**Background**

A maker of furniture drives wants a slider-type linear actuator for power recliners: a carriage runs along a track of fixed length and works the chair's linkage. The maker moulds plastics, turns small steel parts and assembles by hand. Its lathes take nothing longer than 300 mm, and its moulds have no parts that rotate as they open. Recliners are a price-led market, so cost matters a great deal. The volume is 100,000 a year.

**Goals**

- Push and pull 1,500 N over a stroke of 265 mm, ±3 mm.
- Cover the stroke under full load in 30 s or less.
- Hold 1,500 N in either direction with the power off.
- Stop by itself at both ends, and drive away again on the opposite command.
- Run 2 minutes in every 20 at full load.

**Constraints**

- Rear mounting: a 10 mm pin through a 5 mm steel tab on the chair frame.
- Front mounting: two linkage plates, 91 mm apart inside. Each has a 10 mm pivot pin midway between two 6 mm thread-forming screws that are 46.4 mm apart.
- The linkage pivot stands 165 mm from the rear pin when retracted and 430 mm when extended.
- Room without leads: 550 mm long, 110 mm high, 200 mm across. Mass: 3 kg at most.
- Supply: the chair's class III unit, 24 V, limited to 5 A. The actuator may draw 113 W at rated thrust.
- The supply connects through a two-pole DIN 41529 plug, the handset through a five-pole DIN 41524 socket. The hold-to-run handset reverses the polarity, and shorts the motor when released.
- The leads must survive a tug of 50 N.
- Dry living rooms, IP20. The chair guards the track.

## Design

## What the chair asks

The stroke in 30 s means at least 8.8 mm/s under 1,500 N. The thrust is the same both ways, so no bearing, pin or stop may rely on one direction.

The supply sets the overload, because a jammed chair pulls 5 A. I take 2,100 N as the design peak and check it once the drive is chosen.

## Only 126 mm behind the carriage

The pivot comes within 165 mm of the rear pin, less than the stroke, so a single rod sliding out of a tube can't fit. Half a 73 mm carriage and 2 mm of overrun leave 126.5 mm from the gearbox's front face to the pin.

| Choice | At the brief's limits | Result |
|---|---|---|
| Motor in line with the screw | 95 motor + 19 bearings + 22 to the pin = 136 mm, before any reducer | too long |
| Motor upright | 30 below the axis + 27 + 95 above = 152 mm | over 110 mm |
| Motor crosswise, over the screw | 136 + 45 for half the carriage = 181 mm | chosen |
| Screw with 4 mm lead | 125 rpm gives 8.3 mm/s, 32 s even unloaded | too slow |
| Screw with 8 mm lead, two starts | about 11 mm/s loaded, 25 s | chosen, needs a brake |

A crosswise motor suits a worm stage. A single-start worm of module 1.5 on 28 teeth turns 3,500 rpm into 125 rpm, at a centre distance of 28.85 mm.

## Torque against the motor

I assume a greased friction of 0.08.

- **Screw:** 1,500 N × 7 mm × tan 15° = 2.8 N m, or 2.9 N m with rail drag.
- **Worm:** 2.9 / 28 / 0.53 efficiency = 0.195 N m.
- **Brake drag:** 0.04 N m more, so about 0.235 N m in all.
- **Motor:** the bought 63 × 95 mm motor gives 0.29 N m at 5 A. At 0.235 N m it takes about 4.1 A, or 99 W.

The motor reaches its 0.29 N m at a friction of just over 0.10. At 0.07 it gives the 2,100 N peak. At 0.10 it draws 117 W, more than the 113 W allowed, so the grease must keep both stages at 0.09 or less, but no lower than the 0.05 for which the brake is sized.

The screw is Tr16 × 8 P4. With an 11.5 mm root and 305 mm between bearing and nut it buckles at about 19 kN, so buckling doesn't size it. The nut's 42 mm gives about ten thread turns of 85 mm² each, or 1.8 MPa at rated load.

The worm overhangs the motor's own bearings, with the mesh 27 mm from the motor's face. I expect 0.05 mm of deflection. A pocket in the lid catches the shaft's tip only in a jam.

## Holding without biting

At a run-in friction of 0.05 both stages run backward. A 4 mm lead with a faster worm stage wouldn't cure that: its 5.2° lead angle still exceeds the 3° friction angle. At 1,500 N the motor shaft sees about 22 N mm.

A wrap spring on a 10 mm drum at the worm's end supplies the drag. If the spring were held by its trailing end, its drag would be e^(μ × 22 rad) − 1 times the preload: 2 times at 0.05, but 26 times at 0.15, enough to stall the motor. Here a lug of the lid stands between two legs, so the leading leg always meets it and eases the coils. The factor is then 1 − e^(−μ × 22), between 0.67 and 0.96. With 50 N mm of preload the spring drags 33 to 48 N mm both ways, so even at 0.05 it has half as much again as the load. A preload of 33.5 N mm would only equal the load there, too little under a reclined sitter. The difference costs the motor 0.014 N m at 0.08, and the drum wears faster. For this preload the spring is wound to a free bore of 9.34 mm.

## Where the thrust goes

Pushing, the screw's shoulder presses on the wheel shaft, whose hexagon presses on a 6203 bearing. The ribs behind the bearing pass the load to the clevis. Pulling, a 4 mm cross pin, a circlip and the ribs in front take over. The peak is 0.44 of the bearing's static rating. The pin sees about 1.1 kN per shear plane with torque included, or 135 MPa. A 6903 bearing steadies the front.

The gearbox splits along the screw's axis, so track, bearings and wheel are laid in from one side. The bearing presses on a 34 to 40 mm ring at 2,100 / 349 = 6 MPa, and the clevis eyes carry about 10 MPa. Glass-filled nylon breaks at about 100 MPa even when moist, so it takes these pressures. Bending of the 3.8 mm thrust ribs, the eyes' 3 mm rings and creep under a held load still have to be worked out before I can rule out a dearer die-cast housing. Three tie ribs in each half brace the thrust ribs.

## Two rails with a nut between

Both linkage plates pull, so the nut needs a web to each side. A track slotted on both sides is two rails anyway. A track with one slot would put the whole thrust through one web.

The rails form a 40 mm square with a 6 mm gap and stop the carriage turning. Carriage and nut are one acetal moulding. Its two webs average 2.7 mm over 73 mm, so the peak shears them at about 5 MPa.

In the gearbox, 45° flanks meet the rails. The lid's front stands 0.3 mm off the seam, so its four front screws wedge the rails fast.

## Ends of travel and wiring

Two changeover microswitches sit on a strip in the lower rail, and a cam on the carriage trips them about 1 mm before each end. A tripped switch shorts the motor through a diode, and a second diode passes reverse current so that the carriage backs off. End cap and gearbox face are hard stops, 2 mm beyond the stroke.

The switch wires run inside the strip's channel and through a notch in the rail retainer to a small board, which also carries the diodes (not drawn). A splash wall keeps worm grease off the board, and a guard keeps the harness wires off the worm. The lead leaves through a moulded-on grommet squeezed between the housing halves.

## Materials and processes

| Pieces | Material | Process | What it asks of the shape |
|---|---|---|---|
| Gearbox body, lid, end cap, rail retainer | PA6-GF30 | injection moulding | draft from the parting, ribs instead of bulk |
| Motor cover, switch strip | PC-ABS V0 | injection moulding | thin, even walls |
| Rails | aluminium 6063-T6 | extruded, sawn, anodised | open section with screw ports |
| Carriage with nut | acetal | moulded with side cores | loose thread core, unscrewed after the shot, cut oversize for shrinkage |
| Worm wheel | acetal | moulded, then hobbed | straight gashes, because our moulds can't release slanted teeth |
| Wheel shaft, worm | steel C45 | turned | hexagon bar drives the wheel |
| Brake spring | spring steel | wound | wound smaller than its drum |
| Junction board | FR4 | etched, soldered | keyed headers |
| Socket and plug bodies; grommet | PVC; TPE | moulded over the leads | parted along the lead |
| Locking clip | PA6 | injection moulding | snaps on two trunnions |

Motor, bearings, switches, inserts, connectors and fasteners are bought. So is the 368 mm lead screw with its spigot turned, as it is too long for our lathes.

## Assembly and service

1. Build the spindle: shaft, thrust bearing, circlip, wheel, front bearing, screw, pin.
2. Slide the switch strip into the lower rail. Add retainer, upper rail, carriage and end cap, then turn the spindle into the nut.
3. Lay the track into the body, wind the worm into mesh and screw on the motor.
4. Fit brake spring, board, plugs and grommet.
5. Close the lid with nine screws, then fit the motor cover with two.

Taking the lid off exposes worm, wheel, brake and board. Worm and nut are greased for life.

## Check against the brief

| Target | Result | Verdict |
|---|---|---|
| 1,500 N both ways | calculated up to a friction of 0.10 | to be tested |
| 265 ±3 mm | 265 mm nominal; switch scatter open | to be tested |
| 30 s loaded | 25 s at 0.08, 28 s at 0.10 | to be tested |
| Hold 1,500 N | spring 33 N mm against 22 needed; the drag of brushes, bearings and rails comes on top | to be tested after running in |
| Stop and back off | a switch and two diodes for each end | to be tested |
| 2 min in 20 | brake alone makes about 10 W at the worm | to be tested |
| 113 W | 99 W at 0.08, 109 W at 0.09, 117 W at 0.10 | missed at 0.10; grease to be tested |
| Mountings, 165 and 430 mm | 6 mm slot for the 5 mm tab; 10 mm pins in holes of at least 10.1 mm; 90 mm wide between plates 91 mm apart; screw holes 46.4 mm apart; 126.5 + 38.5 = 165 mm, 126.5 + 303.5 = 430 mm | met |
| DIN 41529 plug, DIN 41524 socket | bought inserts to both standards | met |
| 550 × 110 × 200 mm | 496 × 96 × 181 mm | met |
| 3 kg | 2.4 kg estimated | to be weighed |
| 50 N tug | grommet flange and moulded bond | to be tested |
| IP20 | 6 mm track gap, too narrow for the 12.5 mm probe | met |
| Low cost at 100,000 a year | part prices and assembly times to be worked out | not costed |

The weak spots come from my own trades, and they stay open. The brake costs power on every stroke and wears its drum: with about 0.2 mm off the diameter, the spring only equals the load at 0.05. I must ask the buyer for the life in strokes, then work out the wear and whether to harden the drum. The open track lets dust reach the grease. If the chair's guard doesn't keep it out, the nut needs wipers, which the model lacks. With very slick grease (0.05) the same 5 A could reach about 2,800 N, so the jam test must be run on a worn-in drive. The whole thrust path has to be worked out again for that load: the 6203 would stand at 0.59 of its static rating, where 0.5 is the usual limit for a purely axial load, so it is too small for such a jam. A 6303 would stand at 0.43, but it is 7 mm larger outside and 2 mm wider, and its ribs, its circlip and the two screws behind it have to be worked out with it.

I haven't put any change to the thrust path into the model below. That holds up its release, and so does the grease until its friction is measured.

design.py (build123d, millimetres) builds the pieces and their assembly, and ends with product, the parts list, where each made piece names the folder of its shop programs. Its other words: bodies: what moves as one, the first standing still; joins: how the copies of a body hold; joints: a tree, each at 0 in the pose drawn; holds_by: the pair that keeps a setting, or hand, or load; flexible: thin and springy; stops: copies that meet at the end of a range; couples: gears, screws, belts and cables; followers: pushed along until they touch; cables: drawn only; order: each copy with the way it comes from, and how far; show: about six seconds of the product at work; stands: false if it is held, hung or bolted down; mounted: what a wall, door or bench holds; part_of: the larger machine; yearly: how many are made in a year; spec: the ratings, loads, sizes and flows of such a product; lead: screwed in along its way; aside: pushed off its place meanwhile; drives: what moves each axis; tools: tool points with their payload. Part 1 of 2:

FILE: design.py
"""Slider-type linear actuator for a power recliner: 24 V, 1500 N, 265 mm stroke.

x runs along the track toward the clevis, from the gearbox's front face; y along the motor, from the lead screw.
Heights in the lists below are measured from the lead screw's axis.
"""
import functools
import math

from build123d import *


AXIS_Z = 30  # the lead screw above the floor
DRAFT, RIB_DRAFT = 1, 0.5
UP = (Align.CENTER, Align.CENTER, Align.MIN)
DOWN = (Align.CENTER, Align.CENTER, Align.MAX)

# Worm stage, 28 : 1
MODULE, WHEEL_TEETH, PRESSURE_ANGLE, BACKLASH = 1.5, 28, 20, 0.2
WORM_X, WORM_Z = 54, 28.85
WORM_PITCH_D, WORM_LENGTH, WORM_HUB_D, WORM_HUB, WORM_PIN, WORM_PIN_AT = 15.5, 22, 11.5, 5.2, (2.5, 12), 14
LEAD_ANGLE = math.degrees(math.asin(MODULE / WORM_PITCH_D))
WORM_LEAD = math.pi * MODULE / math.cos(math.radians(LEAD_ANGLE))
WORM_D, WORM_ROOT_D = WORM_PITCH_D + 2 * MODULE, WORM_PITCH_D - 2.5 * MODULE
WORM_ROOT_WIDTH = WORM_LEAD / 2 - 2.5 * MODULE * math.tan(math.radians(PRESSURE_ANGLE))
WHEEL_PITCH_D = WHEEL_TEETH * WORM_LEAD / math.pi
WHEEL_D, WHEEL_WIDTH, WHEEL_RIM_D, WHEEL_WEB = WHEEL_PITCH_D + 2 * MODULE, 14, 31, 2.4
WHEEL_HUB_WALL, WHEEL_HUB, WHEEL_NOSE_D, WHEEL_NOSE_PLAY = 2, 11, 20.8, 0.25

# Wrap-spring brake on the worm's end. Either way its leading leg meets a lug of the lid and eases the coils, so it drags evenly and can't seize
DRUM_D, DRUM_LENGTH = 10, 5.3
BRAKE_WIRE, BRAKE_TURNS, BRAKE_PITCH, BRAKE_ANGLE = 0.8, 3.5, 0.9, -28
BRAKE_FREE = 82  # degrees that it is wound further than it sits, for 50 N mm of preload: free, its bore is 9.34, gauged to 0.05
DRUM_FROM = WORM_LENGTH / 2 + WORM_HUB
BRAKE_R, BRAKE_AT = (DRUM_D + BRAKE_WIRE) / 2, DRUM_FROM + 0.7
BRAKE_LEG, BRAKE_END_PLAY = 9.5, 0.5
BRAKE_LUG, BRAKE_LUG_AT, BRAKE_LUG_NOSE, BRAKE_LEDGE = (6.4, 2.4, 10), 8.6, (1.6, 2), 12  # the lug stands between the legs

# Lead screw and nut, DIN 103 Tr16 x 8 P4
SCREW_CREST_D, SCREW_ROOT_D, PITCH, STARTS, FLANK = 15.9, 11.5, 4, 2, 15
LEAD = PITCH * STARTS
SCREW_ROOT_WIDTH, SCREW_LENGTH, SPIGOT_D, SPIGOT, SPIGOT_PLAY = 1.33, 368, 11, 36, 0.02
NUT_MINOR_D, NUT_MAJOR_D, NUT_ROOT_WIDTH, NUT_LENGTH, NUT_D, NUT_RELIEF_D = 12, 16.5, 1.55, 42, 20.8, 17

# Wheel shaft and its bearings (bore, outside, width)
FRONT_BEARING, FRONT_BEARING_X = (17, 30, 7), 38.5
THRUST_BEARING, THRUST_BEARING_X = (17, 40, 12), 76
SHAFT_HEX, SHAFT_HEX_X, SHAFT_END, SEAT_GRIP, HEX_PLAY = 19, 49, 92.5, 0.01, 0.05
SCREW_PIN, SCREW_PIN_X = (4, 18), 68.5
CIRCLIP_GROOVE, CIRCLIP = (16.2, 1.1), (1, 2.3, 3.8)  # DIN 471 for a 17 mm shaft: thickness, width, height of the lugs
THRUST_BEARING_END = THRUST_BEARING_X + THRUST_BEARING[2]
SCREW_FROM = FRONT_BEARING_X - SCREW_LENGTH

# Gearbox: the outline at the seam as (x, height, corner radius)
GEARBOX_LENGTH, GEARBOX_TOP, HALF_WIDTH, WALL, EDGE_R = 104.5, 48, 27, 3, 2.5
OUTLINE = [(0, -28, 5), (36, -28, 20), (47, -AXIS_Z, 20), (82, -AXIS_Z, 30), (GEARBOX_LENGTH, -25, 6),
           (GEARBOX_LENGTH, 24, 8), (89.5, GEARBOX_TOP, 5), (20, GEARBOX_TOP, 5), (0, 28, 5)]
FLOOR = HALF_WIDTH - WALL
TRACK_SCREW_X, TRACK_SCREW_Z = (10, 32), 24
WHEEL_SCREW_X, WHEEL_SCREW_Z = 71, (30, -22)
CLEVIS_SCREW_X, CLEVIS_SCREW_Z = 93, 15.5
EDGE_SCREWS = [(x, -TRACK_SCREW_Z) for x in TRACK_SCREW_X]
DOWELLED_SCREWS = [(WHEEL_SCREW_X, z) for z in WHEEL_SCREW_Z] + [(CLEVIS_SCREW_X, s * CLEVIS_SCREW_Z) for s in (1, -1)]
LID_SCREWS = EDGE_SCREWS + [(x, TRACK_SCREW_Z) for x in TRACK_SCREW_X] + DOWELLED_SCREWS
SUNK_SCREW, WELL_D, WELL_FLOOR = (64, 42), 6.4, 9
DIMPLE_AT, DIMPLE = (88, 37), (3.5, 0.6)
BOSS_D, PILOT_D, CLEAR_D, HEAD_SEAT_D, HEAD_SEAT = 8.4, 3.4, 4.6, 8.2, 3
SMALL_PILOT_D, SMALL_CLEAR_D, DOWEL_D, DOWEL_H, DOWEL_PLAY = 2.5, 3.2, 5.7, 1.5, 0.2
RIB, STOP_RIB, THRUST_RIB, BEARING_RIB_TOP, SHOULDER_D = 2.4, 3.4, 3.8, 24.5, 34
THRUST_PLAY = 0.1  # on each side of the thrust bearing, so that it drops in between its ribs
TIE_RIB_X, TIE_RIB_Z = 64, (-12, 0, 12)  # these brace both thrust ribs
CLAMP_FLOOR, CLAMP_TONGUE, CLAMP_GAP, CLAMP_LENGTH = 20.3, 18.3, 0.3, 58  # the lid stands off the body by this gap, and bears on the rails
SPLASH_WALL, SPLASH_WALL_X, SPLASH_WALL_END = 1.9, 43.25, -12.5  # between worm and board
WIRE_GUARD, WIRE_GUARD_AT = (8, 1.6, 12), (53, 40)  # keeps the harness wires off the worm
CLEVIS_X, CLEVIS_R, CLEVIS_WIDTH, CLEVIS_SLOT, CLEVIS_SLOT_X, CLEVIS_HOLE = 126.5, 16, 28, 6, 110, 10.2  # for a 10 mm pin
GROMMET_AT, GROMMET_NECK_D, GROMMET_SQUEEZE, GROMMET_LIP, GROMMET_ANCHOR = (97, 36), 7, 0.3, (10, 1.2), (13, 2.6)
GROMMET_ANGLE = math.degrees(math.atan2(OUTLINE[5][0] - OUTLINE[6][0], OUTLINE[6][1] - OUTLINE[5][1]))

# Motor, collar and cover
COLLAR_D, COLLAR_BORE, COLLAR_FROM, COLLAR_TO, COLLAR_LIP = 74, 65.6, 16, 43, 3
COVER_D, COVER_WALL, COVER_END, COVER_EDGE_R = 72.4, 2, 136, 5
LUG_RADIUS, LUG_ANGLE, LUG_D, LUG_LENGTH = 39.5, 167, 7.4, 10  # the second lug lies opposite the first
MOTOR_D, MOTOR_LENGTH, MOTOR_PILOT_D, MOTOR_SHAFT_D, MOTOR_SHAFT = 63, 95, 20, 8, 51
MOTOR_SCREW_RADIUS, MOTOR_SCREW_ANGLE = 16, 150
MOTOR_LEADS_AT, MOTOR_WINDOW = (29, 35), (9.5, 11)  # the motor's plug passes through it
# The worm runs on the motor's two bearings and gives 0.05 under the rated load; the pocket round the shaft's tip only catches it in a jam
TIP_POCKET_D, TIP_POCKET, TIP_BOSS_D, TIP_BOSS = 8.6, 2.8, 12.6, 2

# Track
TRACK, TRACK_R, GAP, RAIL_WALL, RAIL_FROM, RAIL_TO = 40, 3, 6, 1.8, -346, 28
RAIL_LENGTH = RAIL_TO - RAIL_FROM
GROOVE_PITCH, GROOVE, GROOVE_DEPTH, SIDE_GROOVE_Z, SIDE_GROOVE, LIP, LIP_R = 5.5, 2.4, 1.2, 7, (0.7, 1.4), 3, 0.4
PORT_AT, PORT_D, PORT_WALL, PORT_MOUTH = 15.2, 2.7, 1.6, 1.4
PORTS = [(PORT_AT, PORT_AT), (-PORT_AT, PORT_AT), (-PORT_AT, -PORT_AT)]
CAP, CAP_R, CAP_LENGTH, CAP_SKIRT, CAP_WALL, CAP_HEAD_SEAT = 45, 5, 11, 4, 2.5, 3.2
WIRE_NOTCH = (12, -11.5)  # in the retainer's corner
RETAINER_T, RETAINER_EAR, RETAINER_HOLE, TONGUE_LENGTH, PORT_CLEAR_D = 4.5, (45.2, 35.4), 19.4, 7, 3.9

# Carriage
CARRIAGE_X, CARRIAGE_LENGTH, CARRIAGE_WIDTH, CARRIAGE_HEIGHT, CARRIAGE_R = -303.5, 73, 90, 54, 10
CARRIAGE_RIB, CARRIAGE_RIB_PITCH, SLEEVE, WING, WING_WALL, WEB = 3.4, 23.2, 46, 30, 2.5, 3
PIVOT_HOLE, PIVOT_BOSS, BRACKET_HOLE, BRACKET_BOSS = 10.2, 15.4, 5, 12  # a 10 mm pin between two 6 mm screws
PASSAGE_PLAY = 0.25
CAM_FLAT, CAM_ANGLE, CAM_WIDTH, CAM_Z = 42, 45, 2.8, -4.8
CAM_EDGE_Z = CAM_Z + CAM_FLAT / 2 * math.tan(math.radians(RIB_DRAFT))  # where flat and ramp meet
STROKE = 265  # the switches trip about 1 mm short of each end, and the shorted motor runs on for most of it
OVERRUN = CARRIAGE_X - CARRIAGE_LENGTH / 2 - (RAIL_FROM + CAP_SKIRT)

# Limit switches and their strip
SWITCH, SWITCH_Y, SWITCH_TOP, SWITCH_HOLES, SWITCH_HOLE_D, SWITCH_HOLE_DROP = (19.8, 6.4, 10.2), 13.7, -7.8, 9.5, 2.35, 7.3
TERMINAL, TERMINAL_PITCH, TERMINAL_Z = (1.8, 3.2, 0.5), 8, -14
LEVER, LEVER_HINGE, KNUCKLE_R, HUMP_R = (15.8, 3.6, 0.3), (-7.5, -0.3), 0.6, 2.5  # so high a hump keeps the cam's corner off the blade until the switch has tripped
HUMP_FREE = 7.2  # above the case; the switch trips between 5.4 and 3.8, and the cam presses it on to 3.2, or 3.7 with all play against it
HUMP_ON_RAMP = 1.4  # how far the hump stands short of the cam's flat at an end of the stroke
SWITCH_REACH = CAM_FLAT / 2 + HUMP_ON_RAMP - LEVER_HINGE[0] - LEVER[0]  # from the carriage's middle at an end of the stroke to the switch's
SWITCH_X = (CARRIAGE_X - SWITCH_REACH, CARRIAGE_X + STROKE + SWITCH_REACH)
STRIP_WALL, STRIP_PLAY, STRIP_END_PLAY, STRIP_FRONT, STRIP_COVER_Z, PEG_D = 1.2, 0.1, 0.6, 3, -11, 2.4

# Junction board and its JST VH headers as (place along the board, poles)
BOARD, BOARD_X, BOARD_Z, BOARD_NOTCH, BOARD_PLAY, BOARD_LIP = (41, 19, 1.6), 39.6, 34.7, (7, 5.5), 0.35, 1.8
HEADERS, HEADER_ROW, HEADER_PITCH = {"loom": (-8.5, 4), "motor": (4.7, 2), "harness": (14, 2)}, -1.5, 3.96
HEADER_BASE, HEADER_POST, HEADER_TAIL, PLUG_HEIGHT = 3.2, 10.9, 3.7, 13.3

# Harness
CABLE_D, CABLE_PITCH, WIRE_D = 3.8, 4.8, 1.5  # grommet, socket and plug are moulded onto the soldered leads, whose room is drawn as bores
SOCKET_AT, SOCKET_D, SOCKET_MOUTH, SOCKET_BACK, SOCKET_TAIL = (-125, -134, 12.6), 21, -20, 10.5, 30.5
RELIEF_D, RELIEF_RIB_D, RELIEF_RIBS, RELIEF_PITCH, TRUNNION_D = 10.6, 12.2, 4, 3.6, 5
DIN_INSERT = (16, 26.5)  # five-pole DIN 41524 socket
CLIP_OPEN, CLIP_BORE, CLIP_WALL, CLIP_LENGTH, CLIP_EAR_R, CLIP_BACK_FROM, CLIP_CHEEK = 70, 22.2, 1.5, 49, 7.5, 7.8, 20
CLAW, CLAW_WRAP, CLIP_SWING, HEEL_WIDTH = 9, 6.5, 75, 8
BEAD_D, BEAD_FROM, BEAD_AT = 2, 10, (-4.3, 10.9)  # inside each cheek; it snaps 0.6 over the socket's barrel
PLUG_AT, PLUG_ANGLE, PLUG, PLUG_TAIL, PLUG_HOOD = (235.5, -78, 4.5), 26, (37, 14, 9), 10, 11
PLUG_GRIP, PLUG_GRIP_X, PLUG_PANEL, PLUG_PANEL_X, PLUG_RECESS = (9, 5.5), 16, (6, 5.5), 30, 0.25
PLUG_INSERT, PLUG_PIN_PITCH = (14, 10, 5), 7  # two-pole DIN 41529 plug


def tan(degrees):
    return math.tan(math.radians(degrees))


def polar(radius, degrees, centre=(0, 0)):
    return centre[0] + radius * math.cos(math.radians(degrees)), centre[1] + radius * math.sin(math.radians(degrees))


def level(z):
    return Plane.XY.offset(z)


def box_between(x0, x1, y0, y1):
    """A rectangle by its sides."""
    with BuildSketch() as sketch:
        with Locations(((x0 + x1) / 2, (y0 + y1) / 2)):
            Rectangle(abs(x1 - x0), abs(y1 - y0))
    return sketch.sketch


def discs(d, places):
    with BuildSketch() as sketch:
        with Locations(*places):
            Circle(d / 2)
    return sketch.sketch


def drafted(sketch, start, end, draft=RIB_DRAFT, plane=Plane.XY):
    """The sketch drawn out from start to end along the plane's normal, narrowing by the draft."""
    with BuildPart() as prism:
        for face in sketch.faces():
            extrude(plane.offset(start) * face, amount=abs(end - start), dir=plane.z_dir * (end - start), taper=draft)
    return prism.part


def thread_grooves(root_d, crest_d, root_width, flank, lead, starts, first, count):
    """Single turns of a right-hand thread groove about Z, one pitch apart; the first starts on +X at that height."""
    root, mouth = root_d / 2, crest_d / 2 + math.copysign(0.3, crest_d - root_d)
    mouth_width = root_width + 2 * abs(mouth - root) * tan(flank)
    with BuildPart() as groove:
        with BuildLine() as path:
            Helix(lead, lead, (root_d + crest_d) / 4)
        with BuildSketch(Plane.XZ):
            Polygon((root, -root_width / 2), (mouth, -mouth_width / 2), (mouth, mouth_width / 2), (root, root_width / 2), align=None)
        sweep(path=path.line, is_frenet=True)
    return [Pos(0, 0, first + k * lead / starts) * groove.part for k in range(count)]


# ---------------------------------------------------------------- gearbox: Z is the depth from the seam, toward the lid

def gearbox_outline(inset=0):
    with BuildSketch() as outline:
        Polygon(*[corner[:2] for corner in OUTLINE], align=None)
        for x, z, radius in OUTLINE:
            fillet(outline.vertices().sort_by_distance((x, z, 0))[0], radius)
        if inset:
            offset(amount=-inset)
    return outline.sketch


def clevis_outline(inset=0, root=GEARBOX_LENGTH - WALL + 1):
    with BuildSketch() as outline:
        add(box_between(root, CLEVIS_X, inset - CLEVIS_R, CLEVIS_R - inset))
        with Locations((CLEVIS_X, 0)):
            Circle(CLEVIS_R - inset)
    return outline.sketch


def track_opening(start, end, tongue=True):
    """The way of the rails through walls and ribs, between two values of x.

    Flanks at 45 degrees meet each rail's corner and lip, so that the lid screws wedge it fast both ways.
    """
    corner = TRACK - TRACK_R * (2 - math.sqrt(2))  # height plus depth along the flank at the corner
    lip = (TRACK - GAP) / 2 - LIP_R * (2 - math.sqrt(2))  # depth less height along the flank at the lip
    side = [(CLAMP_FLOOR + CLAMP_FLOOR * tan(RIB_DRAFT), -1), (CLAMP_FLOOR, corner - CLAMP_FLOOR), (corner - CLAMP_FLOOR, CLAMP_FLOOR)]
    if tongue:
        side += [(CLAMP_FLOOR - lip, CLAMP_FLOOR), (CLAMP_TONGUE - lip, CLAMP_TONGUE)]
    with BuildPart() as opening:
        with BuildSketch(Plane.YZ.offset(start)):
            Polygon(*side, *[(-height, depth) for height, depth in side[::-1]], align=None)
        extrude(amount=end - start)
    return opening.part


def bore_along_track(d, start, end):
    with BuildPart() as bore:
        with BuildSketch(Plane.YZ.offset(start)):
            Circle(d / 2)
        extrude(amount=end - start)
    return bore.part


def grommet_plane():
    """On the outside of the rear slope, looking out."""
    return Plane((*GROMMET_AT, 0), x_dir=(0, 0, 1), z_dir=(*polar(1, GROMMET_ANGLE), 0))


def clevis_pockets():
    # Pockets in the prong's inner face, between spokes round the eye
    with BuildSketch() as pockets:
        add(clevis_outline(WALL, GEARBOX_LENGTH + 1))
        with Locations((CLEVIS_X, 0)):
            Circle(CLEVIS_HOLE / 2 + WALL, mode=Mode.SUBTRACT)
            for angle in (0, 60, 120):
                Rectangle(4 * CLEVIS_R, RIB, rotation=angle, mode=Mode.SUBTRACT)
        fillet(pockets.vertices(), 0.8)
    return pockets.sketch


def board_groove():
    x, z = BOARD_X - BOARD[2] / 2, BOARD_Z
    half_thick, half_high = BOARD[2] / 2 + BOARD_PLAY, BOARD[1] / 2 + BOARD_PLAY
    return drafted(box_between(x - half_thick, x + half_thick, z - half_high, z + half_high), 0, BOARD[0] / 2 + BOARD_PLAY)


@functools.cache
def gearbox_half():
    """What body and lid share: shell, clevis prong, screw bosses, track socket, bearing seats and board guides."""
    front_rib = FRONT_BEARING_X + FRONT_BEARING[2] / 2
    thrust_from, thrust_to = THRUST_BEARING_X, THRUST_BEARING_END
    board_from, board_top = BOARD_X - BOARD[2], BOARD_Z + BOARD[1] / 2
    board_foot, low, back = BOARD_Z - BOARD[1] / 2, -AXIS_Z - 1, GEARBOX_LENGTH - 1
    root = FLOOR + 0.5
    with BuildPart() as inside:
        add(drafted(discs(BOSS_D, LID_SCREWS + [SUNK_SCREW]), root, 0))
        ribs = [(TRACK_SCREW_X[0] - RIB / 2, TRACK_SCREW_X[0] + RIB / 2, low, TRACK_SCREW_Z),
                (RAIL_TO - STOP_RIB - 0.1, RAIL_TO - 0.1, low, TRACK_SCREW_Z + 1),
                (1, TRACK_SCREW_X[1], TRACK_SCREW_Z - RIB / 2, TRACK_SCREW_Z + RIB / 2),
                (RAIL_TO - 1, TRACK_SCREW_X[1], TRACK_SCREW_Z - BOSS_D / 2, TRACK_SCREW_Z + RIB / 2),
                (RAIL_TO - 1, TRACK_SCREW_X[1], low, BOSS_D / 2 - TRACK_SCREW_Z + 0.2),
                (front_rib - 2.2, front_rib + 2.2, low, board_foot + 1.5),
                (thrust_from - THRUST_RIB, thrust_from + 0.05, low, WHEEL_SCREW_Z[0]),
                ((thrust_from + thrust_to - WALL) / 2, (thrust_from + thrust_to + WALL) / 2, low, BEARING_RIB_TOP),
                (thrust_to - 0.05, thrust_to + THRUST_RIB, low, BEARING_RIB_TOP),
                (thrust_from - 1, back, BEARING_RIB_TOP - RIB / 2, BEARING_RIB_TOP + RIB / 2),
                (WHEEL_SCREW_X - RIB / 2, thrust_from - 1, low, WHEEL_SCREW_Z[1]),
                *[(TIE_RIB_X, thrust_to + 1 if z else back, z - RIB / 2, z + RIB / 2) for z in TIE_RIB_Z],
                *[(CLEVIS_SCREW_X, back, z - RIB / 2, z + RIB / 2) for z in (CLEVIS_SCREW_Z, -CLEVIS_SCREW_Z)],
                (board_from + 0.1, front_rib, board_foot - 2.5, board_foot + 1.4),
                (board_from - BOARD_LIP, BOARD_X + BOARD_LIP, board_top - 1.3, GEARBOX_TOP)]
        for rib in ribs:
            add(drafted(box_between(*rib), root, 0))
        add(drafted(box_between(RAIL_TO + RETAINER_T + 0.1, RAIL_TO + RETAINER_T + 0.1 + RIB, *[s * WIRE_NOTCH[1] for s in (1, -1)]),
                    root, CLAMP_FLOOR + 0.1))  # traps the retainer's ear
        add(track_opening(0, RAIL_TO / 2), mode=Mode.SUBTRACT)
        add(track_opening(RAIL_TO / 2, RAIL_TO + RETAINER_T + 0.2, tongue=False), mode=Mode.SUBTRACT)
        add(bore_along_track(FRONT_BEARING[1], front_rib - 3, front_rib + 3), mode=Mode.SUBTRACT)
        add(bore_along_track(THRUST_BEARING[1], thrust_from - THRUST_PLAY, thrust_to + THRUST_PLAY), mode=Mode.SUBTRACT)
        add(bore_along_track(SHOULDER_D, TIE_RIB_X - 1, thrust_to + 0.7), mode=Mode.SUBTRACT)
        add(bore_along_track(THRUST_BEARING[0] + 2 * CIRCLIP[2] + 2, thrust_to, thrust_to + CIRCLIP[0] + 0.7), mode=Mode.SUBTRACT)
        add(bore_along_track(THRUST_BEARING[0] + 3, thrust_to, SHAFT_END + 1), mode=Mode.SUBTRACT)
        add(board_groove(), mode=Mode.SUBTRACT)
        add(drafted(gearbox_outline(WALL / 2), 0, root + 0.5, DRAFT), mode=Mode.INTERSECT)
    with BuildPart() as prong:
        add(drafted(clevis_outline(), 0, CLEVIS_WIDTH / 2, DRAFT))
        fillet(prong.edges().group_by(Axis.Z)[-1].sort_by(Axis.X)[1:], EDGE_R)
        add(drafted(box_between(CLEVIS_SLOT_X, CLEVIS_X + 2 * CLEVIS_R, -2 * CLEVIS_R, 2 * CLEVIS_R), 0, CLEVIS_SLOT / 2, DRAFT), mode=Mode.SUBTRACT)
        add(drafted(clevis_pockets(), 0, CLEVIS_WIDTH / 2 - WALL), mode=Mode.SUBTRACT)
        with Locations((CLEVIS_X, 0, CLEVIS_WIDTH / 2)):
            CounterSinkHole(CLEVIS_HOLE / 2, CLEVIS_HOLE / 2 + 0.6, counter_sink_angle=90)
    with BuildPart() as room:
        add(drafted(gearbox_outline(WALL), 0, FLOOR, DRAFT))
        fillet(room.edges().group_by(Axis.Z)[-1], 1)
    with BuildPart() as half:
        add(drafted(gearbox_outline(), 0, HALF_WIDTH, DRAFT))
        fillet(half.edges().group_by(Axis.Z)[-1], EDGE_R)
        add(prong.part)
        add(room.part, mode=Mode.SUBTRACT)
        add(track_opening(-1, WALL + 1), mode=Mode.SUBTRACT)
        add(inside.part)
        with Locations(grommet_plane()):
            Cylinder(GROMMET_NECK_D / 2, 3 * WALL, mode=Mode.SUBTRACT)
    return half.part


def clamp_gap():
    """What the lid's front part stands off the seam."""
    return drafted(box_between(-WALL, CLAMP_LENGTH, -2 * AXIS_Z, 2 * GEARBOX_TOP), 0, CLAMP_GAP, DRAFT)


def brake_lug():
    # Stops either leg of the brake spring; its nose finds the gap as the lid goes on, and the ledge at its foot keeps the coils on the drum
    width, thick, height = BRAKE_LUG
    tip, ledge = FLOOR - height, BRAKE_AT + BRAKE_TURNS * BRAKE_PITCH + BRAKE_WIRE / 2 + BRAKE_END_PLAY
    with BuildPart() as lug:
        for span, end in ((width, tip), (BRAKE_LEDGE, ledge)):
            with BuildSketch(mode=Mode.PRIVATE) as section:
                SlotOverall(span, thick)
            add(drafted(section.sketch, FLOOR + 0.4, end))
        with BuildSketch(Plane.XZ):
            Polygon((width / 2 - BRAKE_LUG_NOSE[0], tip), (width / 2, tip), (width / 2, tip + BRAKE_LUG_NOSE[1]), align=None)
            mirror(about=Plane.YZ)
        extrude(amount=thick, both=True, mode=Mode.SUBTRACT)
    return Pos(WORM_X, WORM_Z) * Rot(0, 0, BRAKE_ANGLE) * Pos(0, BRAKE_LUG_AT) * lug.part


def make_gearbox_lid():
    seat, centre = HALF_WIDTH - HEAD_SEAT, [(WORM_X, WORM_Z)]
    foot, top = BOARD_Z - BOARD[1] / 2, BOARD_Z + BOARD[1] / 2
    wall = SPLASH_WALL_X - SPLASH_WALL / 2, SPLASH_WALL_X + SPLASH_WALL / 2 - 0.05
    with BuildPart() as cups:
        add(drafted(discs(HEAD_SEAT_D + 3.6, LID_SCREWS), FLOOR + 0.4, seat - WALL, DRAFT))
        add(drafted(discs(WELL_D + 3.6, [SUNK_SCREW]), FLOOR + 0.4, 0))
        add(drafted(discs(TIP_BOSS_D, centre), FLOOR + 0.4, FLOOR - TIP_BOSS, DRAFT))
        add(drafted(box_between(TRACK_SCREW_X[1], BOARD_X, foot - 2.4, foot + 1.3), FLOOR + 0.4, 0))  # the front lip of the board's lower groove
        add(drafted(box_between(BOARD_X, wall[1], top - 1.8, GEARBOX_TOP), FLOOR + 0.4, 0))
        add(drafted(box_between(wall[0] + 0.05, wall[1] - 0.05, foot, top), FLOOR + 0.4, 0))
        add(board_groove(), mode=Mode.SUBTRACT)
        add(drafted(gearbox_outline(WALL / 2 + 0.2), 0, HALF_WIDTH, DRAFT), mode=Mode.INTERSECT)
    with BuildSketch() as seats:
        add(discs(HEAD_SEAT_D, LID_SCREWS))
        for x, z in EDGE_SCREWS:
            add(box_between(x - HEAD_SEAT_D / 2, x + HEAD_SEAT_D / 2, z - HEAD_SEAT_D, z))
    with BuildPart() as lid:
        add(gearbox_half())
        add(cups.part)
        add(clamp_gap(), mode=Mode.SUBTRACT)
        add(drafted(box_between(*wall, foot + 1.8, top - 1.6), FLOOR + 0.4, SPLASH_WALL_END))  # reaches over the seam, past the worm's thread
        add(brake_lug())
        add(drafted(seats.sketch, HALF_WIDTH, seat, DRAFT), mode=Mode.SUBTRACT)
        add(drafted(discs(WELL_D, [SUNK_SCREW]), HALF_WIDTH, WELL_FLOOR), mode=Mode.SUBTRACT)
        add(drafted(discs(DIMPLE[0], [DIMPLE_AT]), HALF_WIDTH, HALF_WIDTH - DIMPLE[1], 45), mode=Mode.SUBTRACT)
        add(drafted(discs(CLEAR_D, LID_SCREWS), seat, 0), mode=Mode.SUBTRACT)
        add(drafted(discs(SMALL_CLEAR_D + 0.2, [SUNK_SCREW]), 0, WELL_FLOOR), mode=Mode.SUBTRACT)
        extrude(discs(DOWEL_D + DOWEL_PLAY, DOWELLED_SCREWS), amount=DOWEL_H + 0.3, mode=Mode.SUBTRACT)
        extrude(level(FLOOR - TIP_BOSS) * discs(TIP_POCKET_D, centre), amount=TIP_POCKET, mode=Mode.SUBTRACT)
        add(drafted(discs(TIP_POCKET_D + 0.8, centre), FLOOR - TIP_BOSS, FLOOR - TIP_BOSS + 0.4, 45), mode=Mode.SUBTRACT)
    return lid.part


MOTOR_SCREWS = [polar(MOTOR_SCREW_RADIUS, MOTOR_SCREW_ANGLE + turn) for turn in (0, 180)]
LUGS = [polar(LUG_RADIUS, LUG_ANGLE + turn) for turn in (0, 180)]
COLLAR_PAD = (WORM_X - 32, WORM_X + 32)


def round_motor(places):
    return [(WORM_X + x, WORM_Z + z) for x, z in places]


def make_gearbox_body():
    centre = [(WORM_X, WORM_Z)]
    with BuildPart() as collar:
        add(drafted(discs(COLLAR_D, centre), -COLLAR_FROM, -COLLAR_TO))
        add(drafted(discs(LUG_D + 0.3, round_motor(LUGS)), -FLOOR - 1, -COLLAR_TO))
        add(drafted(discs(COVER_D - 2 * COVER_WALL - 0.6, centre), -COLLAR_TO, -COLLAR_TO - COLLAR_LIP, 2))
        add(drafted(discs(COLLAR_BORE, centre), -COLLAR_TO - COLLAR_LIP, -COLLAR_FROM - WALL), mode=Mode.SUBTRACT)
        add(drafted(gearbox_outline(WALL / 2), 0, -FLOOR - WALL / 2, DRAFT), mode=Mode.SUBTRACT)
        with BuildSketch(Plane.YZ.offset(COLLAR_PAD[0])):  # in front of the collar the top is drafted toward the seam
            Polygon((GEARBOX_TOP - 1, 0), (GEARBOX_TOP - 1, -COLLAR_FROM), (GEARBOX_TOP + 0.05 + COLLAR_FROM * tan(RIB_DRAFT), -COLLAR_FROM),
                    (GEARBOX_TOP + 0.05, 0), align=None)
        extrude(amount=COLLAR_PAD[1] - COLLAR_PAD[0])
    with BuildPart() as body:
        add(gearbox_half().mirror(Plane.XY))
        add(collar.part)
        with BuildSketch(mode=Mode.PRIVATE) as guard:
            with Locations(WIRE_GUARD_AT):
                SlotOverall(*WIRE_GUARD[:2])
        add(drafted(guard.sketch, -FLOOR - 0.5, WIRE_GUARD[2] - FLOOR))
        extrude(discs(DOWEL_D, DOWELLED_SCREWS), amount=DOWEL_H)
        chamfer(body.edges().group_by(Axis.Z)[-1], 0.4)
        add(drafted(discs(PILOT_D, LID_SCREWS), DOWEL_H, -FLOOR), mode=Mode.SUBTRACT)
        add(drafted(discs(SMALL_PILOT_D, [SUNK_SCREW]), 0, 2 - FLOOR), mode=Mode.SUBTRACT)
        add(drafted(discs(SMALL_PILOT_D, round_motor(LUGS)), -COLLAR_TO, -HALF_WIDTH - 2), mode=Mode.SUBTRACT)
        for d, places in ((MOTOR_PILOT_D + 0.15, centre), (4.5, round_motor(MOTOR_SCREWS))):
            extrude(level(-FLOOR) * discs(d, places), amount=-WALL, mode=Mode.SUBTRACT)
        with BuildSketch(level(-FLOOR)):
            with Locations(MOTOR_LEADS_AT):
                RectangleRounded(*MOTOR_WINDOW, 1.5)
        extrude(amount=-WALL, mode=Mode.SUBTRACT)
    return body.part


def make_motor_cover():
    """The rim is at Z = 0, the closed end toward -Z."""
    length = COVER_END - COLLAR_TO
    with BuildPart() as room:
        add(drafted(discs(COVER_D - 2 * COVER_WALL, [(0, 0)]), 0, COVER_WALL - length))
        fillet(room.edges().group_by(Axis.Z)[0], COVER_EDGE_R - COVER_WALL)
    with BuildPart() as cover:
        add(drafted(discs(COVER_D, [(0, 0)]), 0, -length))
        fillet(cover.edges().group_by(Axis.Z)[0], COVER_EDGE_R)
        with BuildSketch(mode=Mode.PRIVATE) as lugs:
            SlotCenterToCenter(2 * LUG_RADIUS, LUG_D, rotation=LUG_ANGLE)
        add(drafted(lugs.sketch, 0, -LUG_LENGTH))
        add(room.part, mode=Mode.SUBTRACT)
        extrude(discs(SMALL_CLEAR_D, LUGS), amount=-LUG_LENGTH, mode=Mode.SUBTRACT)
    return cover.part


# ---------------------------------------------------------------- track: Z runs along it, Y is up

def rail_section(switch_groove):
    """The upper rail; the lower one is its mirror image with a switch groove in place of the far screw port."""
    half, inner = TRACK / 2, TRACK / 2 - RAIL_WALL
    with BuildSketch() as section:
        add(box_between(-half, half, GAP / 2, half))
        fillet(section.vertices().group_by(Axis.Y)[-1], TRACK_R)
        add(box_between(-inner, inner, GAP / 2 + RAIL_WALL, inner), mode=Mode.SUBTRACT)
        add(box_between(LIP - half, half - LIP, 0, half / 2), mode=Mode.SUBTRACT)
        band = GROOVE_PITCH + GROOVE / 2 + RAIL_WALL
        add(box_between(-band, band, inner - GROOVE_DEPTH, inner))
        with Locations(*[(k * GROOVE_PITCH, half) for k in (-1, 0, 1)]):
            Rectangle(GROOVE, 2 * GROOVE_DEPTH, mode=Mode.SUBTRACT)
        with Locations((-half, SIDE_GROOVE_Z), (half, SIDE_GROOVE_Z)):
            Rectangle(2 * SIDE_GROOVE[0], SIDE_GROOVE[1], mode=Mode.SUBTRACT)
        for side in (-1,) if switch_groove else (-1, 1):
            port, edge = side * PORT_AT, PORT_AT - PORT_D / 2 - PORT_WALL
            add(box_between(port, side * inner, edge, inner))
            add(box_between(side * edge, port, PORT_AT, inner))
            with Locations((port, PORT_AT)):
                Circle(PORT_D / 2 + PORT_WALL)
                Circle(PORT_D / 2, mode=Mode.SUBTRACT)
                Rectangle(PORT_D + PORT_WALL, PORT_MOUTH, rotation=270 - side * 45, align=(Align.MIN, Align.CENTER), mode=Mode.SUBTRACT)
        if switch_groove:
            add(box_between(STRIP_FRONT - STRIP_PLAY - PORT_WALL, STRIP_FRONT - STRIP_PLAY, -STRIP_COVER_Z, inner))
            add(box_between(0, SWITCH_Y - SWITCH[1] / 2 - 2 * STRIP_PLAY, inner - GROOVE_DEPTH, inner))
        corners = [v for v in section.vertices() if math.dist((abs(v.X), v.Y), (PORT_AT, PORT_AT)) > PORT_D + PORT_WALL and v.Y < GAP / 2 + RAIL_WALL + 0.1]
        fillet(corners, LIP_R)
    return section.sketch.mirror(Plane.XZ) if switch_groove else section.sketch


def make_upper_rail():
    with BuildPart() as rail:
        extrude(rail_section(False), amount=RAIL_LENGTH, dir=(0, 0, 1))
    return rail.part


def make_lower_rail():
    with BuildPart() as rail:
        extrude(rail_section(True), amount=RAIL_LENGTH, dir=(0, 0, 1))
    return rail.part


def tongues(outer):
    """These stand between the rails' lips and set the gap."""
    with BuildSketch() as sketch:
        for side in (1, -1):
            add(box_between(side * (TRACK / 2 - LIP + 0.4), side * outer, 0.05 - GAP / 2, GAP / 2 - 0.05))
    return sketch.sketch


def make_end_cap():
    """The rails end at Z = 0."""
    outside = CAP_SKIRT - CAP_LENGTH
    floor = outside + CAP_WALL
    with BuildSketch() as outline:
        RectangleRounded(CAP, CAP, CAP_R)
    with BuildSketch() as socket:
        RectangleRounded(TRACK + 0.4, TRACK + 0.4, TRACK_R)
    with BuildSketch() as posts:  # the rails and the switch strip stop on these
        add(discs(10.6, PORTS))
        add(box_between(SWITCH_Y - RIB / 2, SWITCH_Y + RIB / 2, -TRACK / 2 - 1, SWITCH_TOP))
    with BuildPart() as cap:
        add(drafted(outline.sketch, CAP_SKIRT, outside, DRAFT))
        fillet(cap.edges().group_by(Axis.Z)[0], 1.5)
        add(drafted(socket.sketch, CAP_SKIRT, floor), mode=Mode.SUBTRACT)
        chamfer(cap.faces().sort_by(Axis.Z)[-1].inner_wires().edges(), 0.5)
        add(drafted(posts.sketch, floor, 0, DRAFT))
        add(drafted(box_between(-TRACK / 2 - 0.6, TRACK / 2 + 0.6, -RIB / 2, RIB / 2), floor, 0, DRAFT))
        add(drafted(tongues(TRACK / 2 + 0.6), floor, CAP_SKIRT - 0.5))
        add(drafted(discs(7.2, PORTS), outside, outside + CAP_HEAD_SEAT, DRAFT), mode=Mode.SUBTRACT)
        add(drafted(discs(PORT_CLEAR_D, PORTS), 0, outside), mode=Mode.SUBTRACT)
    return cap.part


def make_rail_retainer():
    # The rails end at Z = 0, and its ears lie in slots of body and lid
    with BuildSketch() as plate:
        RectangleRounded(TRACK - 0.2, TRACK - 0.2, TRACK_R)
        RectangleRounded(*RETAINER_EAR, 1.5)
        add(box_between(WIRE_NOTCH[0], TRACK, -TRACK, WIRE_NOTCH[1]), mode=Mode.SUBTRACT)  # way for the switch wires
    with BuildPart() as retainer:
        add(drafted(plate.sketch, 0, RETAINER_T, DRAFT))
        add(drafted(tongues(TRACK / 2 - 0.2), 0, -TONGUE_LENGTH))
        chamfer(retainer.edges().group_by(Axis.Z)[0], 0.6)
        add(drafted(discs(RETAINER_HOLE, [(0, 0)]), RETAINER_T, 0, 10), mode=Mode.SUBTRACT)
        add(drafted(discs(PORT_CLEAR_D, PORTS), RETAINER_T, 0), mode=Mode.SUBTRACT)
    return retainer.part


STRIP_BACK = TRACK / 2 - RAIL_WALL - STRIP_PLAY
STRIP_PLANE = Plane((STRIP_BACK, 0, 0), x_dir=(0, 0, 1), z_dir=(-1, 0, 0))


def make_switch_strip():
    # A channel that covers the wires in the lower rail's groove and carries the switches on pegs
    start, end, depth = STRIP_END_PLAY, RAIL_LENGTH - STRIP_END_PLAY, STRIP_BACK - STRIP_FRONT
    places = [x - RAIL_FROM for x in SWITCH_X]
    with BuildSketch() as flanges:
        add(box_between(start, end, STRIP_COVER_Z - STRIP_WALL, STRIP_COVER_Z))
        add(box_between(start, end, GROOVE_DEPTH - STRIP_BACK, GROOVE_DEPTH + STRIP_WALL - STRIP_BACK))
        with Locations(*[(x, 0) for x in places]):
            Rectangle(SWITCH[0] + 0.4, TRACK, mode=Mode.SUBTRACT)
    pegs = [(x + side * SWITCH_HOLES / 2, SWITCH_TOP - SWITCH_HOLE_DROP) for x in places for side in (1, -1)]
    with BuildPart() as strip:
        add(drafted(box_between(start, end, -STRIP_BACK, -GAP / 2 - RAIL_WALL - STRIP_PLAY), 0, STRIP_WALL, 0, STRIP_PLANE))
        add(drafted(flanges.sketch, STRIP_WALL, depth, RIB_DRAFT, STRIP_PLANE))
        add(drafted(discs(PEG_D, pegs), STRIP_WALL, STRIP_WALL + 5, 0, STRIP_PLANE))
        chamfer(strip.edges().filter_by(GeomType.CIRCLE).group_by(Axis.X)[0], 0.3)
    return strip.part


# ---------------------------------------------------------------- carriage: Z runs along the track, Y is up

NUT_FROM = CARRIAGE_LENGTH / 2 - NUT_LENGTH
NUT_PHASE = (SCREW_FROM + PITCH / 2 - CARRIAGE_X) % PITCH
FROM_ABOVE = Plane(origin=(0, 0, 0), x_dir=(0, 0, 1), z_dir=(0, 1, 0))
FROM_BESIDE = Plane(origin=(0, 0, 0), x_dir=(0, 0, 1), z_dir=(-1, 0, 0))
BAYS = [((k - 0.5) * CARRIAGE_RIB_PITCH + CARRIAGE_RIB / 2, (k + 0.5) * CARRIAGE_RIB_PITCH - CARRIAGE_RIB / 2) for k in (-1, 0, 1)]


def carriage_bays():
    """What is cored out between the four ribs from above, down to the sleeve and the wings."""
    top = CARRIAGE_HEIGHT / 2
    with BuildPart() as bays:
        for start, end in BAYS:
            add(drafted(box_between(start, end, -CARRIAGE_WIDTH, CARRIAGE_WIDTH), top, WING / 2, RIB_DRAFT, FROM_ABOVE))
        fillet(bays.edges().group_by(Axis.Y)[0].filter_by(Axis.X), 1)
        with BuildSketch(level(-CARRIAGE_LENGTH / 2)) as sleeve:
            Trapezoid(SLEEVE + 0.6, SLEEVE / 2, 90 - DRAFT, align=(Align.CENTER, Align.MIN))
            fillet(sleeve.vertices().group_by(Axis.Y)[-1], TRACK_R + 3)
        extrude(amount=CARRIAGE_LENGTH, mode=Mode.SUBTRACT)
    return bays.part


def carriage_side_cores():
    """The pockets and the three holes of one wing."""
    side, half = CARRIAGE_WIDTH / 2, WING / 2 - WING_WALL
    holes = [(-CARRIAGE_RIB_PITCH, 0), (CARRIAGE_RIB_PITCH, 0)]
    with BuildSketch() as pockets:
        for start, end in BAYS:
            add(box_between(start, end, -half, half))
        Rectangle(CARRIAGE_LENGTH, WING_WALL, mode=Mode.SUBTRACT)
        Circle(PIVOT_BOSS / 2, mode=Mode.SUBTRACT)
        add(discs(BRACKET_BOSS, holes), mode=Mode.SUBTRACT)
        fillet(pockets.vertices(), 0.7)
    with BuildPart() as cores:
        add(drafted(pockets.sketch, side, SLEEVE / 2, RIB_DRAFT, FROM_BESIDE))
        add(drafted(discs(PIVOT_HOLE + 0.3, [(0, 0)]), side, SLEEVE / 2, RIB_DRAFT, FROM_BESIDE))
        add(drafted(discs(BRACKET_HOLE + 0.2, holes), side, SLEEVE / 2, RIB_DRAFT, FROM_BESIDE))
    return cores.part


@functools.cache
def carriage_blank():
    """All but the nut's thread."""
    end = CARRIAGE_LENGTH / 2
    flare = end * tan(RIB_DRAFT)
    mouth = TRACK + 2 * (PASSAGE_PLAY + flare)
    with BuildSketch() as passage:
        RectangleRounded(mouth, mouth, TRACK_R + flare)
        Rectangle(2 * TRACK, WEB - 2 * flare, mode=Mode.SUBTRACT)
        Circle(NUT_D / 2 - flare, mode=Mode.SUBTRACT)
        fillet([v for v in passage.vertices() if abs(v.Y) < WEB], 0.6)
    with BuildSketch() as ramps:
        ramp = [(CAM_FLAT / 2 + (z - CAM_EDGE_Z) / tan(CAM_ANGLE), z) for z in (CAM_Z - 1, -1)]
        Polygon(*[(-x, z) for x, z in ramp[::-1]], *ramp, align=None)
    with BuildPart() as cam:  # works the limit switches
        for face in (end, -end):
            add(drafted(box_between(SWITCH_Y - CAM_WIDTH / 2, SWITCH_Y + CAM_WIDTH / 2, CAM_Z, 0), 0, face))
        extrude(FROM_BESIDE * ramps.sketch, amount=TRACK, both=True, mode=Mode.INTERSECT)
    with BuildPart() as blank:
        with BuildSketch(level(-end)):
            RectangleRounded(CARRIAGE_WIDTH, CARRIAGE_HEIGHT, CARRIAGE_R)
        extrude(amount=CARRIAGE_LENGTH)
        bays, cores = carriage_bays(), carriage_side_cores()
        add([bays, bays.mirror(Plane.XZ)], mode=Mode.SUBTRACT)
        add([cores, cores.mirror(Plane.YZ)], mode=Mode.SUBTRACT)
        for face in (end, -end):
            add(drafted(passage.sketch, face, 0), mode=Mode.SUBTRACT)
        add(cam.part)
        add(drafted(discs(NUT_RELIEF_D + 0.5, [(0, 0)]), -end, NUT_FROM), mode=Mode.SUBTRACT)
        with Locations((0, 0, NUT_FROM)):
            Cylinder(NUT_RELIEF_D / 2 + 1, NUT_LENGTH, align=UP, mode=Mode.SUBTRACT)
    return blank.part


@functools.cache
def nut_thread():
    # Moulded on a threaded core
    end = CARRIAGE_LENGTH / 2
    first = NUT_PHASE + PITCH * math.floor((NUT_FROM - LEAD - NUT_PHASE) / PITCH)
    with BuildPart() as nut:
        with BuildSketch(Plane.XZ):
            Polygon((NUT_MINOR_D / 2, NUT_FROM), (NUT_RELIEF_D / 2 + 1, NUT_FROM), (NUT_RELIEF_D / 2 + 1, end), (NUT_RELIEF_D / 2, end),
                    (NUT_MINOR_D / 2, end - 1.5), align=None)
        revolve(axis=Axis.Z)
        add(thread_grooves(NUT_MAJOR_D, NUT_MINOR_D, NUT_ROOT_WIDTH, FLANK, LEAD, STARTS, first, math.ceil((end - first) / PITCH) + 1), mode=Mode.SUBTRACT)
    return nut.part


def make_carriage():
    with BuildPart() as carriage:
        add(carriage_blank())
        add(nut_thread())
    return carriage.part


# ---------------------------------------------------------------- drive: Z is each piece's own axis

def hexagon(flats, corner_r=0):
    """Two of its flats look along Y."""
    with BuildSketch() as sketch:
        RegularPolygon(flats / 2, 6, major_radius=False)
        if corner_r:
            fillet(sketch.vertices(), corner_r)
    return sketch.sketch


def make_wheel_shaft():
    """Z is the product's x. Its hexagon drives the wheel; the lead screw's spigot is pinned in its bore."""
    start, seat, bore = FRONT_BEARING_X, (FRONT_BEARING[0] + SEAT_GRIP) / 2, SPIGOT_D / 2
    groove, groove_end = CIRCLIP_GROOVE[0] / 2, THRUST_BEARING_END + CIRCLIP_GROOVE[1]
    with BuildPart() as shaft:
        with BuildSketch(Plane.XZ):
            Polygon((0, start), (seat - 0.5, start), (seat, start + 0.5), (seat, THRUST_BEARING_END), (groove, THRUST_BEARING_END), (groove, groove_end),
                    (seat, groove_end), (seat, SHAFT_END - 0.8), (seat - 0.8, SHAFT_END), (0, SHAFT_END), align=None)
        revolve(axis=Axis.Z)
        extrude(level(SHAFT_HEX_X) * hexagon(SHAFT_HEX), amount=THRUST_BEARING_X - SHAFT_HEX_X)
        with BuildSketch(Plane.XZ):
            Polygon((0, start), (bore + 0.3, start), (bore, start + 0.3), (bore, start + SPIGOT + 1), (bore - 0.1, start + SPIGOT + 1),
                    (bore - 0.1, start + SPIGOT + 2), (0, start + SPIGOT + 2 + (bore - 0.1) * tan(20)), align=None)
        revolve(axis=Axis.Z, mode=Mode.SUBTRACT)
        with Locations(Plane.ZX.shift_origin((0, 0, SCREW_PIN_X)).offset(SHAFT_HEX / 2)):
            CounterSinkHole(SCREW_PIN[0] / 2, SCREW_PIN[0] / 2 + 0.5, counter_sink_angle=90)
    return shaft.part


def wheel_gap():
    """One gap between involute teeth in the wheel's middle plane, about +X."""
    pitch_r, root_r = WHEEL_PITCH_D / 2, WHEEL_PITCH_D / 2 - 1.25 * MODULE
    pressure = math.atan(tan(PRESSURE_ANGLE) / math.cos(math.radians(LEAD_ANGLE)))
    base_r = pitch_r * math.cos(pressure)

    def half_angle(r):
        roll = math.acos(min(base_r / r, 1))
        return math.degrees((WORM_LEAD / 2 + BACKLASH) / WHEEL_PITCH_D + math.tan(roll) - roll - math.tan(pressure) + pressure)

    flank = [polar(r, half_angle(r)) for r in (root_r, base_r, pitch_r, WHEEL_D / 2 + 0.2)]
    other = [(x, -y) for x, y in flank]
    with BuildSketch() as gap:
        with BuildLine():
            ThreePointArc(*flank[1:])
            Line(flank[-1], other[-1])
            ThreePointArc(*other[1:])
            Polyline(other[1], other[0], flank[0], flank[1])
        make_face()
    return gap.sketch


@functools.cache
def wheel_blank():
    """Rim, web and hexagonal hub. The front bearing's inner ring holds its nose against the shaft's hexagon."""
    half, nose, hex_floor = WHEEL_WIDTH / 2, FRONT_BEARING_X + FRONT_BEARING[2] - WORM_X, SHAFT_HEX_X - WORM_X
    hub = hexagon(SHAFT_HEX + 2 * WHEEL_HUB_WALL, WHEEL_HUB_WALL)
    with BuildSketch() as pockets:
        Circle(WHEEL_RIM_D / 2)
        add(hexagon(SHAFT_HEX + 2 * WHEEL_HUB_WALL + 0.2, WHEEL_HUB_WALL), mode=Mode.SUBTRACT)
    with BuildPart() as blank:
        for face in (half, -half):
            add(drafted(discs(WHEEL_D + 0.08, [(0, 0)]), 0, face))
        add(drafted(hub, half, WHEEL_HUB, DRAFT))
        add(drafted(discs(WHEEL_NOSE_D, [(0, 0)]), -half, nose, DRAFT))
        for side in (1, -1):
            add(drafted(pockets.sketch, side * half, side * WHEEL_WEB / 2, DRAFT), mode=Mode.SUBTRACT)
        add(drafted(hexagon(SHAFT_HEX + HEX_PLAY), hex_floor, WHEEL_HUB, -RIB_DRAFT), mode=Mode.SUBTRACT)
        add(drafted(hexagon(SHAFT_HEX + 1.2), WHEEL_HUB, WHEEL_HUB - 0.6, 45), mode=Mode.SUBTRACT)
        add(drafted(discs(FRONT_BEARING[0] + WHEEL_NOSE_PLAY, [(0, 0)]), nose, hex_floor, -RIB_DRAFT), mode=Mode.SUBTRACT)
    return blank.part


WHEEL_TWIST = math.degrees(WHEEL_WIDTH * tan(LEAD_ANGLE) / (WHEEL_PITCH_D / 2))


def make_worm_wheel():
    with BuildPart() as gap:
        for share in (-0.6, 0, 0.6):
            with BuildSketch(level(share * WHEEL_WIDTH)):
                add(wheel_gap(), rotation=share * WHEEL_TWIST)
        loft()
    with BuildPart() as wheel:  # its slanted teeth are finished by hobbing, for want of a mould whose ring turns as it opens
        add(wheel_blank())
        with PolarLocations(0, WHEEL_TEETH, start_angle=90):
            add(gap.part, mode=Mode.SUBTRACT)
    return wheel.part

def make_worm():
    """Hub and brake drum point to -Z, toward the lid."""
    half, crest, hub, drum, bore = WORM_LENGTH / 2, WORM_D / 2, WORM_HUB_D / 2, DRUM_D / 2, MOTOR_SHAFT_D / 2
    end = -DRUM_FROM - DRUM_LENGTH
    with BuildPart() as worm:
        with BuildSketch(Plane.XZ):
            Polygon((bore, end + 0.2), (bore + 0.2, end), (drum - 0.4, end), (drum, end + 0.8), (drum, -DRUM_FROM), (hub, -DRUM_FROM), (hub, -half),
                    (crest - 1, -half), (crest, 1 - half), (crest, half - 1), (crest - 1, half), (bore, half), align=None)
        revolve(axis=Axis.Z)
        add(thread_grooves(WORM_ROOT_D, WORM_D, WORM_ROOT_WIDTH, PRESSURE_ANGLE, WORM_LEAD, 1, -3.25 * WORM_LEAD, 7), mode=Mode.SUBTRACT)
        with Locations(Plane.YZ.shift_origin((0, 0, -WORM_PIN_AT))):
            Hole(WORM_PIN[0] / 2)
    return worm.part


def make_brake_spring():
    """As it sits on the drum: right-hand coils that rise from Z = 0, with a leg toward -Y at each end."""
    with BuildPart() as spring:
        with BuildLine() as path:
            coils = Helix(BRAKE_PITCH, BRAKE_TURNS * BRAKE_PITCH, BRAKE_R)
            leg = Spline(coils @ 0 - (0, BRAKE_LEG, 0), coils @ 0, tangents=((0, 1, 0), coils % 0))
            Spline(coils @ 1, coils @ 1 - (0, BRAKE_LEG, 0), tangents=(coils % 1, (0, -1, 0)))
        with BuildSketch(Plane(leg @ 0, z_dir=leg % 0)):
            Circle(BRAKE_WIRE / 2)
        sweep(path=path.line)
    return spring.part


# ---------------------------------------------------------------- board and harness

def header_pins(name):
    at, poles = HEADERS[name]
    return [(at + (k - (poles - 1) / 2) * HEADER_PITCH, HEADER_ROW) for k in range(poles)]


def board_corners():
    """The harness wires pass through the notch."""
    x, y = BOARD[0] / 2, BOARD[1] / 2
    return [(-x, -y), (x, -y), (x, y), (BOARD_NOTCH[0] - x, y), (BOARD_NOTCH[0] - x, y - BOARD_NOTCH[1] + 1),
            (BOARD_NOTCH[0] - x - 1, y - BOARD_NOTCH[1]), (-x, y - BOARD_NOTCH[1])]


def make_junction_board():
    with BuildPart() as board:
        with BuildSketch():
            Polygon(*board_corners(), align=None)
            add(discs(1.7, [pin for name in HEADERS for pin in header_pins(name)]), mode=Mode.SUBTRACT)
        extrude(amount=BOARD[2])
    return board.part


def make_grommet():
    """Z = 0 is the gearbox's outside. Body and lid squeeze its neck, and the flange inside takes a pull on the lead."""
    bore, neck, inside = CABLE_D / 2, GROMMET_NECK_D / 2 + GROMMET_SQUEEZE, -WALL - 0.1
    with BuildPart() as grommet:
        with BuildSketch(Plane.XZ) as section:
            add(box_between(bore, GROMMET_LIP[0] / 2, 0.1, 0.1 + GROMMET_LIP[1]))
            add(box_between(bore, neck, inside, 0.1))
            add(box_between(bore, GROMMET_ANCHOR[0] / 2, inside - GROMMET_ANCHOR[1], inside))
            fillet([v for v in section.vertices() if v.X > neck + 0.1], 0.5)
        revolve(axis=Axis.Z)
    return grommet.part


def make_socket_body():
    """Along X, with the clip's trunnions at the origin."""
    r, neck = SOCKET_D / 2, RELIEF_D / 2
    with BuildPart() as body:
        with BuildSketch() as section:
            Polygon((SOCKET_MOUTH, 0), (SOCKET_BACK + 0.6, 0), (SOCKET_BACK, r), (SOCKET_MOUTH + 0.2, r), (SOCKET_MOUTH, DIN_INSERT[0] / 2), align=None)
            fillet(section.vertices().group_by(Axis.Y)[-1], 0.8)
            add(box_between(SOCKET_BACK, SOCKET_TAIL, 0, neck))
            with Locations((SOCKET_BACK + 3.2, neck - 0.5)):
                Trapezoid(1.7, r - neck, 86, align=(Align.CENTER, Align.MIN))
            with Locations(*[(SOCKET_TAIL - 1.6 - k * RELIEF_PITCH, RELIEF_RIB_D / 2 - 1) for k in range(RELIEF_RIBS)]):
                Circle(1)
        revolve(axis=Axis.X)
        with BuildSketch(mode=Mode.PRIVATE) as heel:  # the open clip's back stops on it
            toe, tip = [polar(reach, 270 + CLIP_SWING, polar(CLIP_BACK_FROM, 180 + CLIP_SWING)) for reach in (8, 16)]
            Polygon(toe, tip, (tip[0], 1 - neck), (toe[0], 1 - neck), align=None)
        for side in (1, -1):
            add(drafted(heel.sketch, 0, side * HEEL_WIDTH / 2))
        Cylinder(TRUNNION_D / 2 + 1.5, CLIP_BORE - 0.6)
        Cylinder(TRUNNION_D / 2, CLIP_BORE + 2 * CLIP_WALL)
        chamfer([edge for k in (0, -1) for edge in body.edges().group_by(Axis.Z)[k]], 0.6)
        with BuildSketch(Plane.YZ.offset(SOCKET_MOUTH)):
            Circle(DIN_INSERT[0] / 2)
        extrude(amount=DIN_INSERT[1], mode=Mode.SUBTRACT)
        with BuildSketch(Plane.YZ):
            add(discs(CABLE_D, [(CABLE_PITCH / 2, 0), (-CABLE_PITCH / 2, 0)]))
        extrude(amount=SOCKET_TAIL, mode=Mode.SUBTRACT)
    return body.part


def clip_trough(inset):
    """A U section along X, open toward -Y."""
    r = CLIP_BORE / 2 + CLIP_WALL - inset
    with BuildSketch() as section:
        Circle(r)
        add(box_between(-r, 0, -r, r))
    return drafted(section.sketch, -CLIP_EAR_R - 1, CLIP_LENGTH - inset, RIB_DRAFT, Plane.YZ)


def clip_outline():
    """Seen along the hinge: cheek, waist and the root of the claw."""
    back, waist, claw = CLIP_BORE, 5, CLIP_LENGTH - CLAW
    with BuildSketch() as outline:
        Polygon((0, 0.5 - CLIP_EAR_R), (CLIP_CHEEK - 2, -8), (CLIP_CHEEK + 2, waist), (claw - 3, waist), (claw, 0), (CLIP_LENGTH + 1, 0),
                (CLIP_LENGTH + 1, back), (CLIP_BACK_FROM, back), (CLIP_BACK_FROM, waist), (CLIP_BACK_FROM / 2, -0.5), (0, -0.5), align=None)
        fillet([v for v in outline.vertices() if CLIP_BACK_FROM + 1 < v.X < claw - 1], 2.5)
    return outline.sketch


def clip_beads(end):
    """Along X, one inside each cheek."""
    with BuildPart() as beads:
        extrude(Plane.YZ.offset(BEAD_FROM) * discs(BEAD_D, [(BEAD_AT[0], side * BEAD_AT[1]) for side in (1, -1)]), amount=end - BEAD_FROM)
    return beads.part


def make_locking_clip():
    """Hinged at the origin; shut, its beads hold it on the socket, its claws grip the handset's plug and its end lip hooks behind it."""
    with BuildPart() as clip:
        add(clip_trough(0))
        add(clip_trough(CLIP_WALL), mode=Mode.SUBTRACT)
        extrude(Plane.YZ.offset(CLIP_LENGTH - CLAW) * discs(CLIP_BORE - 4, [(0, 0)]), amount=CLAW, mode=Mode.SUBTRACT)
        extrude(Plane.YZ.offset(CLIP_LENGTH - CLAW) * box_between(-CLIP_BORE, -0.5, 2 - CLIP_BORE / 2, CLIP_BORE / 2 - 2), amount=CLAW, mode=Mode.SUBTRACT)
        add(clip_beads(CLIP_CHEEK + 2))
        extrude(clip_outline(), amount=CLIP_BORE, both=True, mode=Mode.INTERSECT)
        for root in [face for face in clip.faces().filter_by(Plane.XZ) if abs(face.center().Y) < 0.01]:
            revolve(root, Axis((0, 0, 0), (root.center().Z, 0, 0)), 60)
        extrude(box_between(CLIP_CHEEK + 5, CLIP_LENGTH + 1, -CLIP_BORE, -CLAW_WRAP), amount=CLIP_BORE, both=True, mode=Mode.SUBTRACT)
        for side in (1, -1):
            extrude(level(side * CLIP_BORE / 2) * discs(2 * CLIP_EAR_R, [(0, 0)]), amount=side * CLIP_WALL)
        Hole(TRUNNION_D / 2 + 0.1)
    return clip.part


def make_plug_body():
    """Along X from the cable's end; a hood guards the pins."""
    length, width, height = PLUG
    with BuildPart() as body:
        for x, inset in ((0, 1.5), (PLUG_TAIL, 0)):
            with BuildSketch(Plane.YZ.offset(x)):
                RectangleRounded(width - 3 * inset, height - inset, 3)
        loft()
        with BuildSketch(Plane.YZ.offset(PLUG_TAIL)):
            RectangleRounded(width, height, 3)
        extrude(amount=length - PLUG_TAIL)
        with BuildSketch(mode=Mode.PRIVATE) as catch:
            Polygon((length - 9, 1 - width / 2), (length - 9, -1.5 - width / 2), (length - 7, -1.5 - width / 2), (length - 2, 1 - width / 2), align=None)
        with BuildSketch(mode=Mode.PRIVATE) as recesses:
            with Locations((PLUG_GRIP_X, 0)):
                SlotOverall(*PLUG_GRIP)
            with Locations((PLUG_PANEL_X, 0)):
                RectangleRounded(*PLUG_PANEL, 1)
        for side in (1, -1):
            tooth = drafted(catch.sketch, 0, 2 * side, DRAFT)
            add([tooth, tooth.mirror(Plane.XZ)])
            extrude(level(side * height / 2) * recesses.sketch, amount=-side * PLUG_RECESS, mode=Mode.SUBTRACT)
        with BuildSketch(mode=Mode.PRIVATE) as hood:
            RectangleRounded(width - 2.6, height - 2.6, 1.8)
        add(drafted(hood.sketch, length, length - PLUG_HOOD, RIB_DRAFT, Plane.YZ), mode=Mode.SUBTRACT)
        with BuildSketch(Plane.YZ.offset(length - PLUG_HOOD)):
            RectangleRounded(*PLUG_INSERT[1:], 1)
        extrude(amount=-PLUG_INSERT[0], mode=Mode.SUBTRACT)
        with BuildSketch(Plane.YZ):
            Circle(CABLE_D / 2)
        extrude(amount=length / 2, mode=Mode.SUBTRACT)
    return body.part
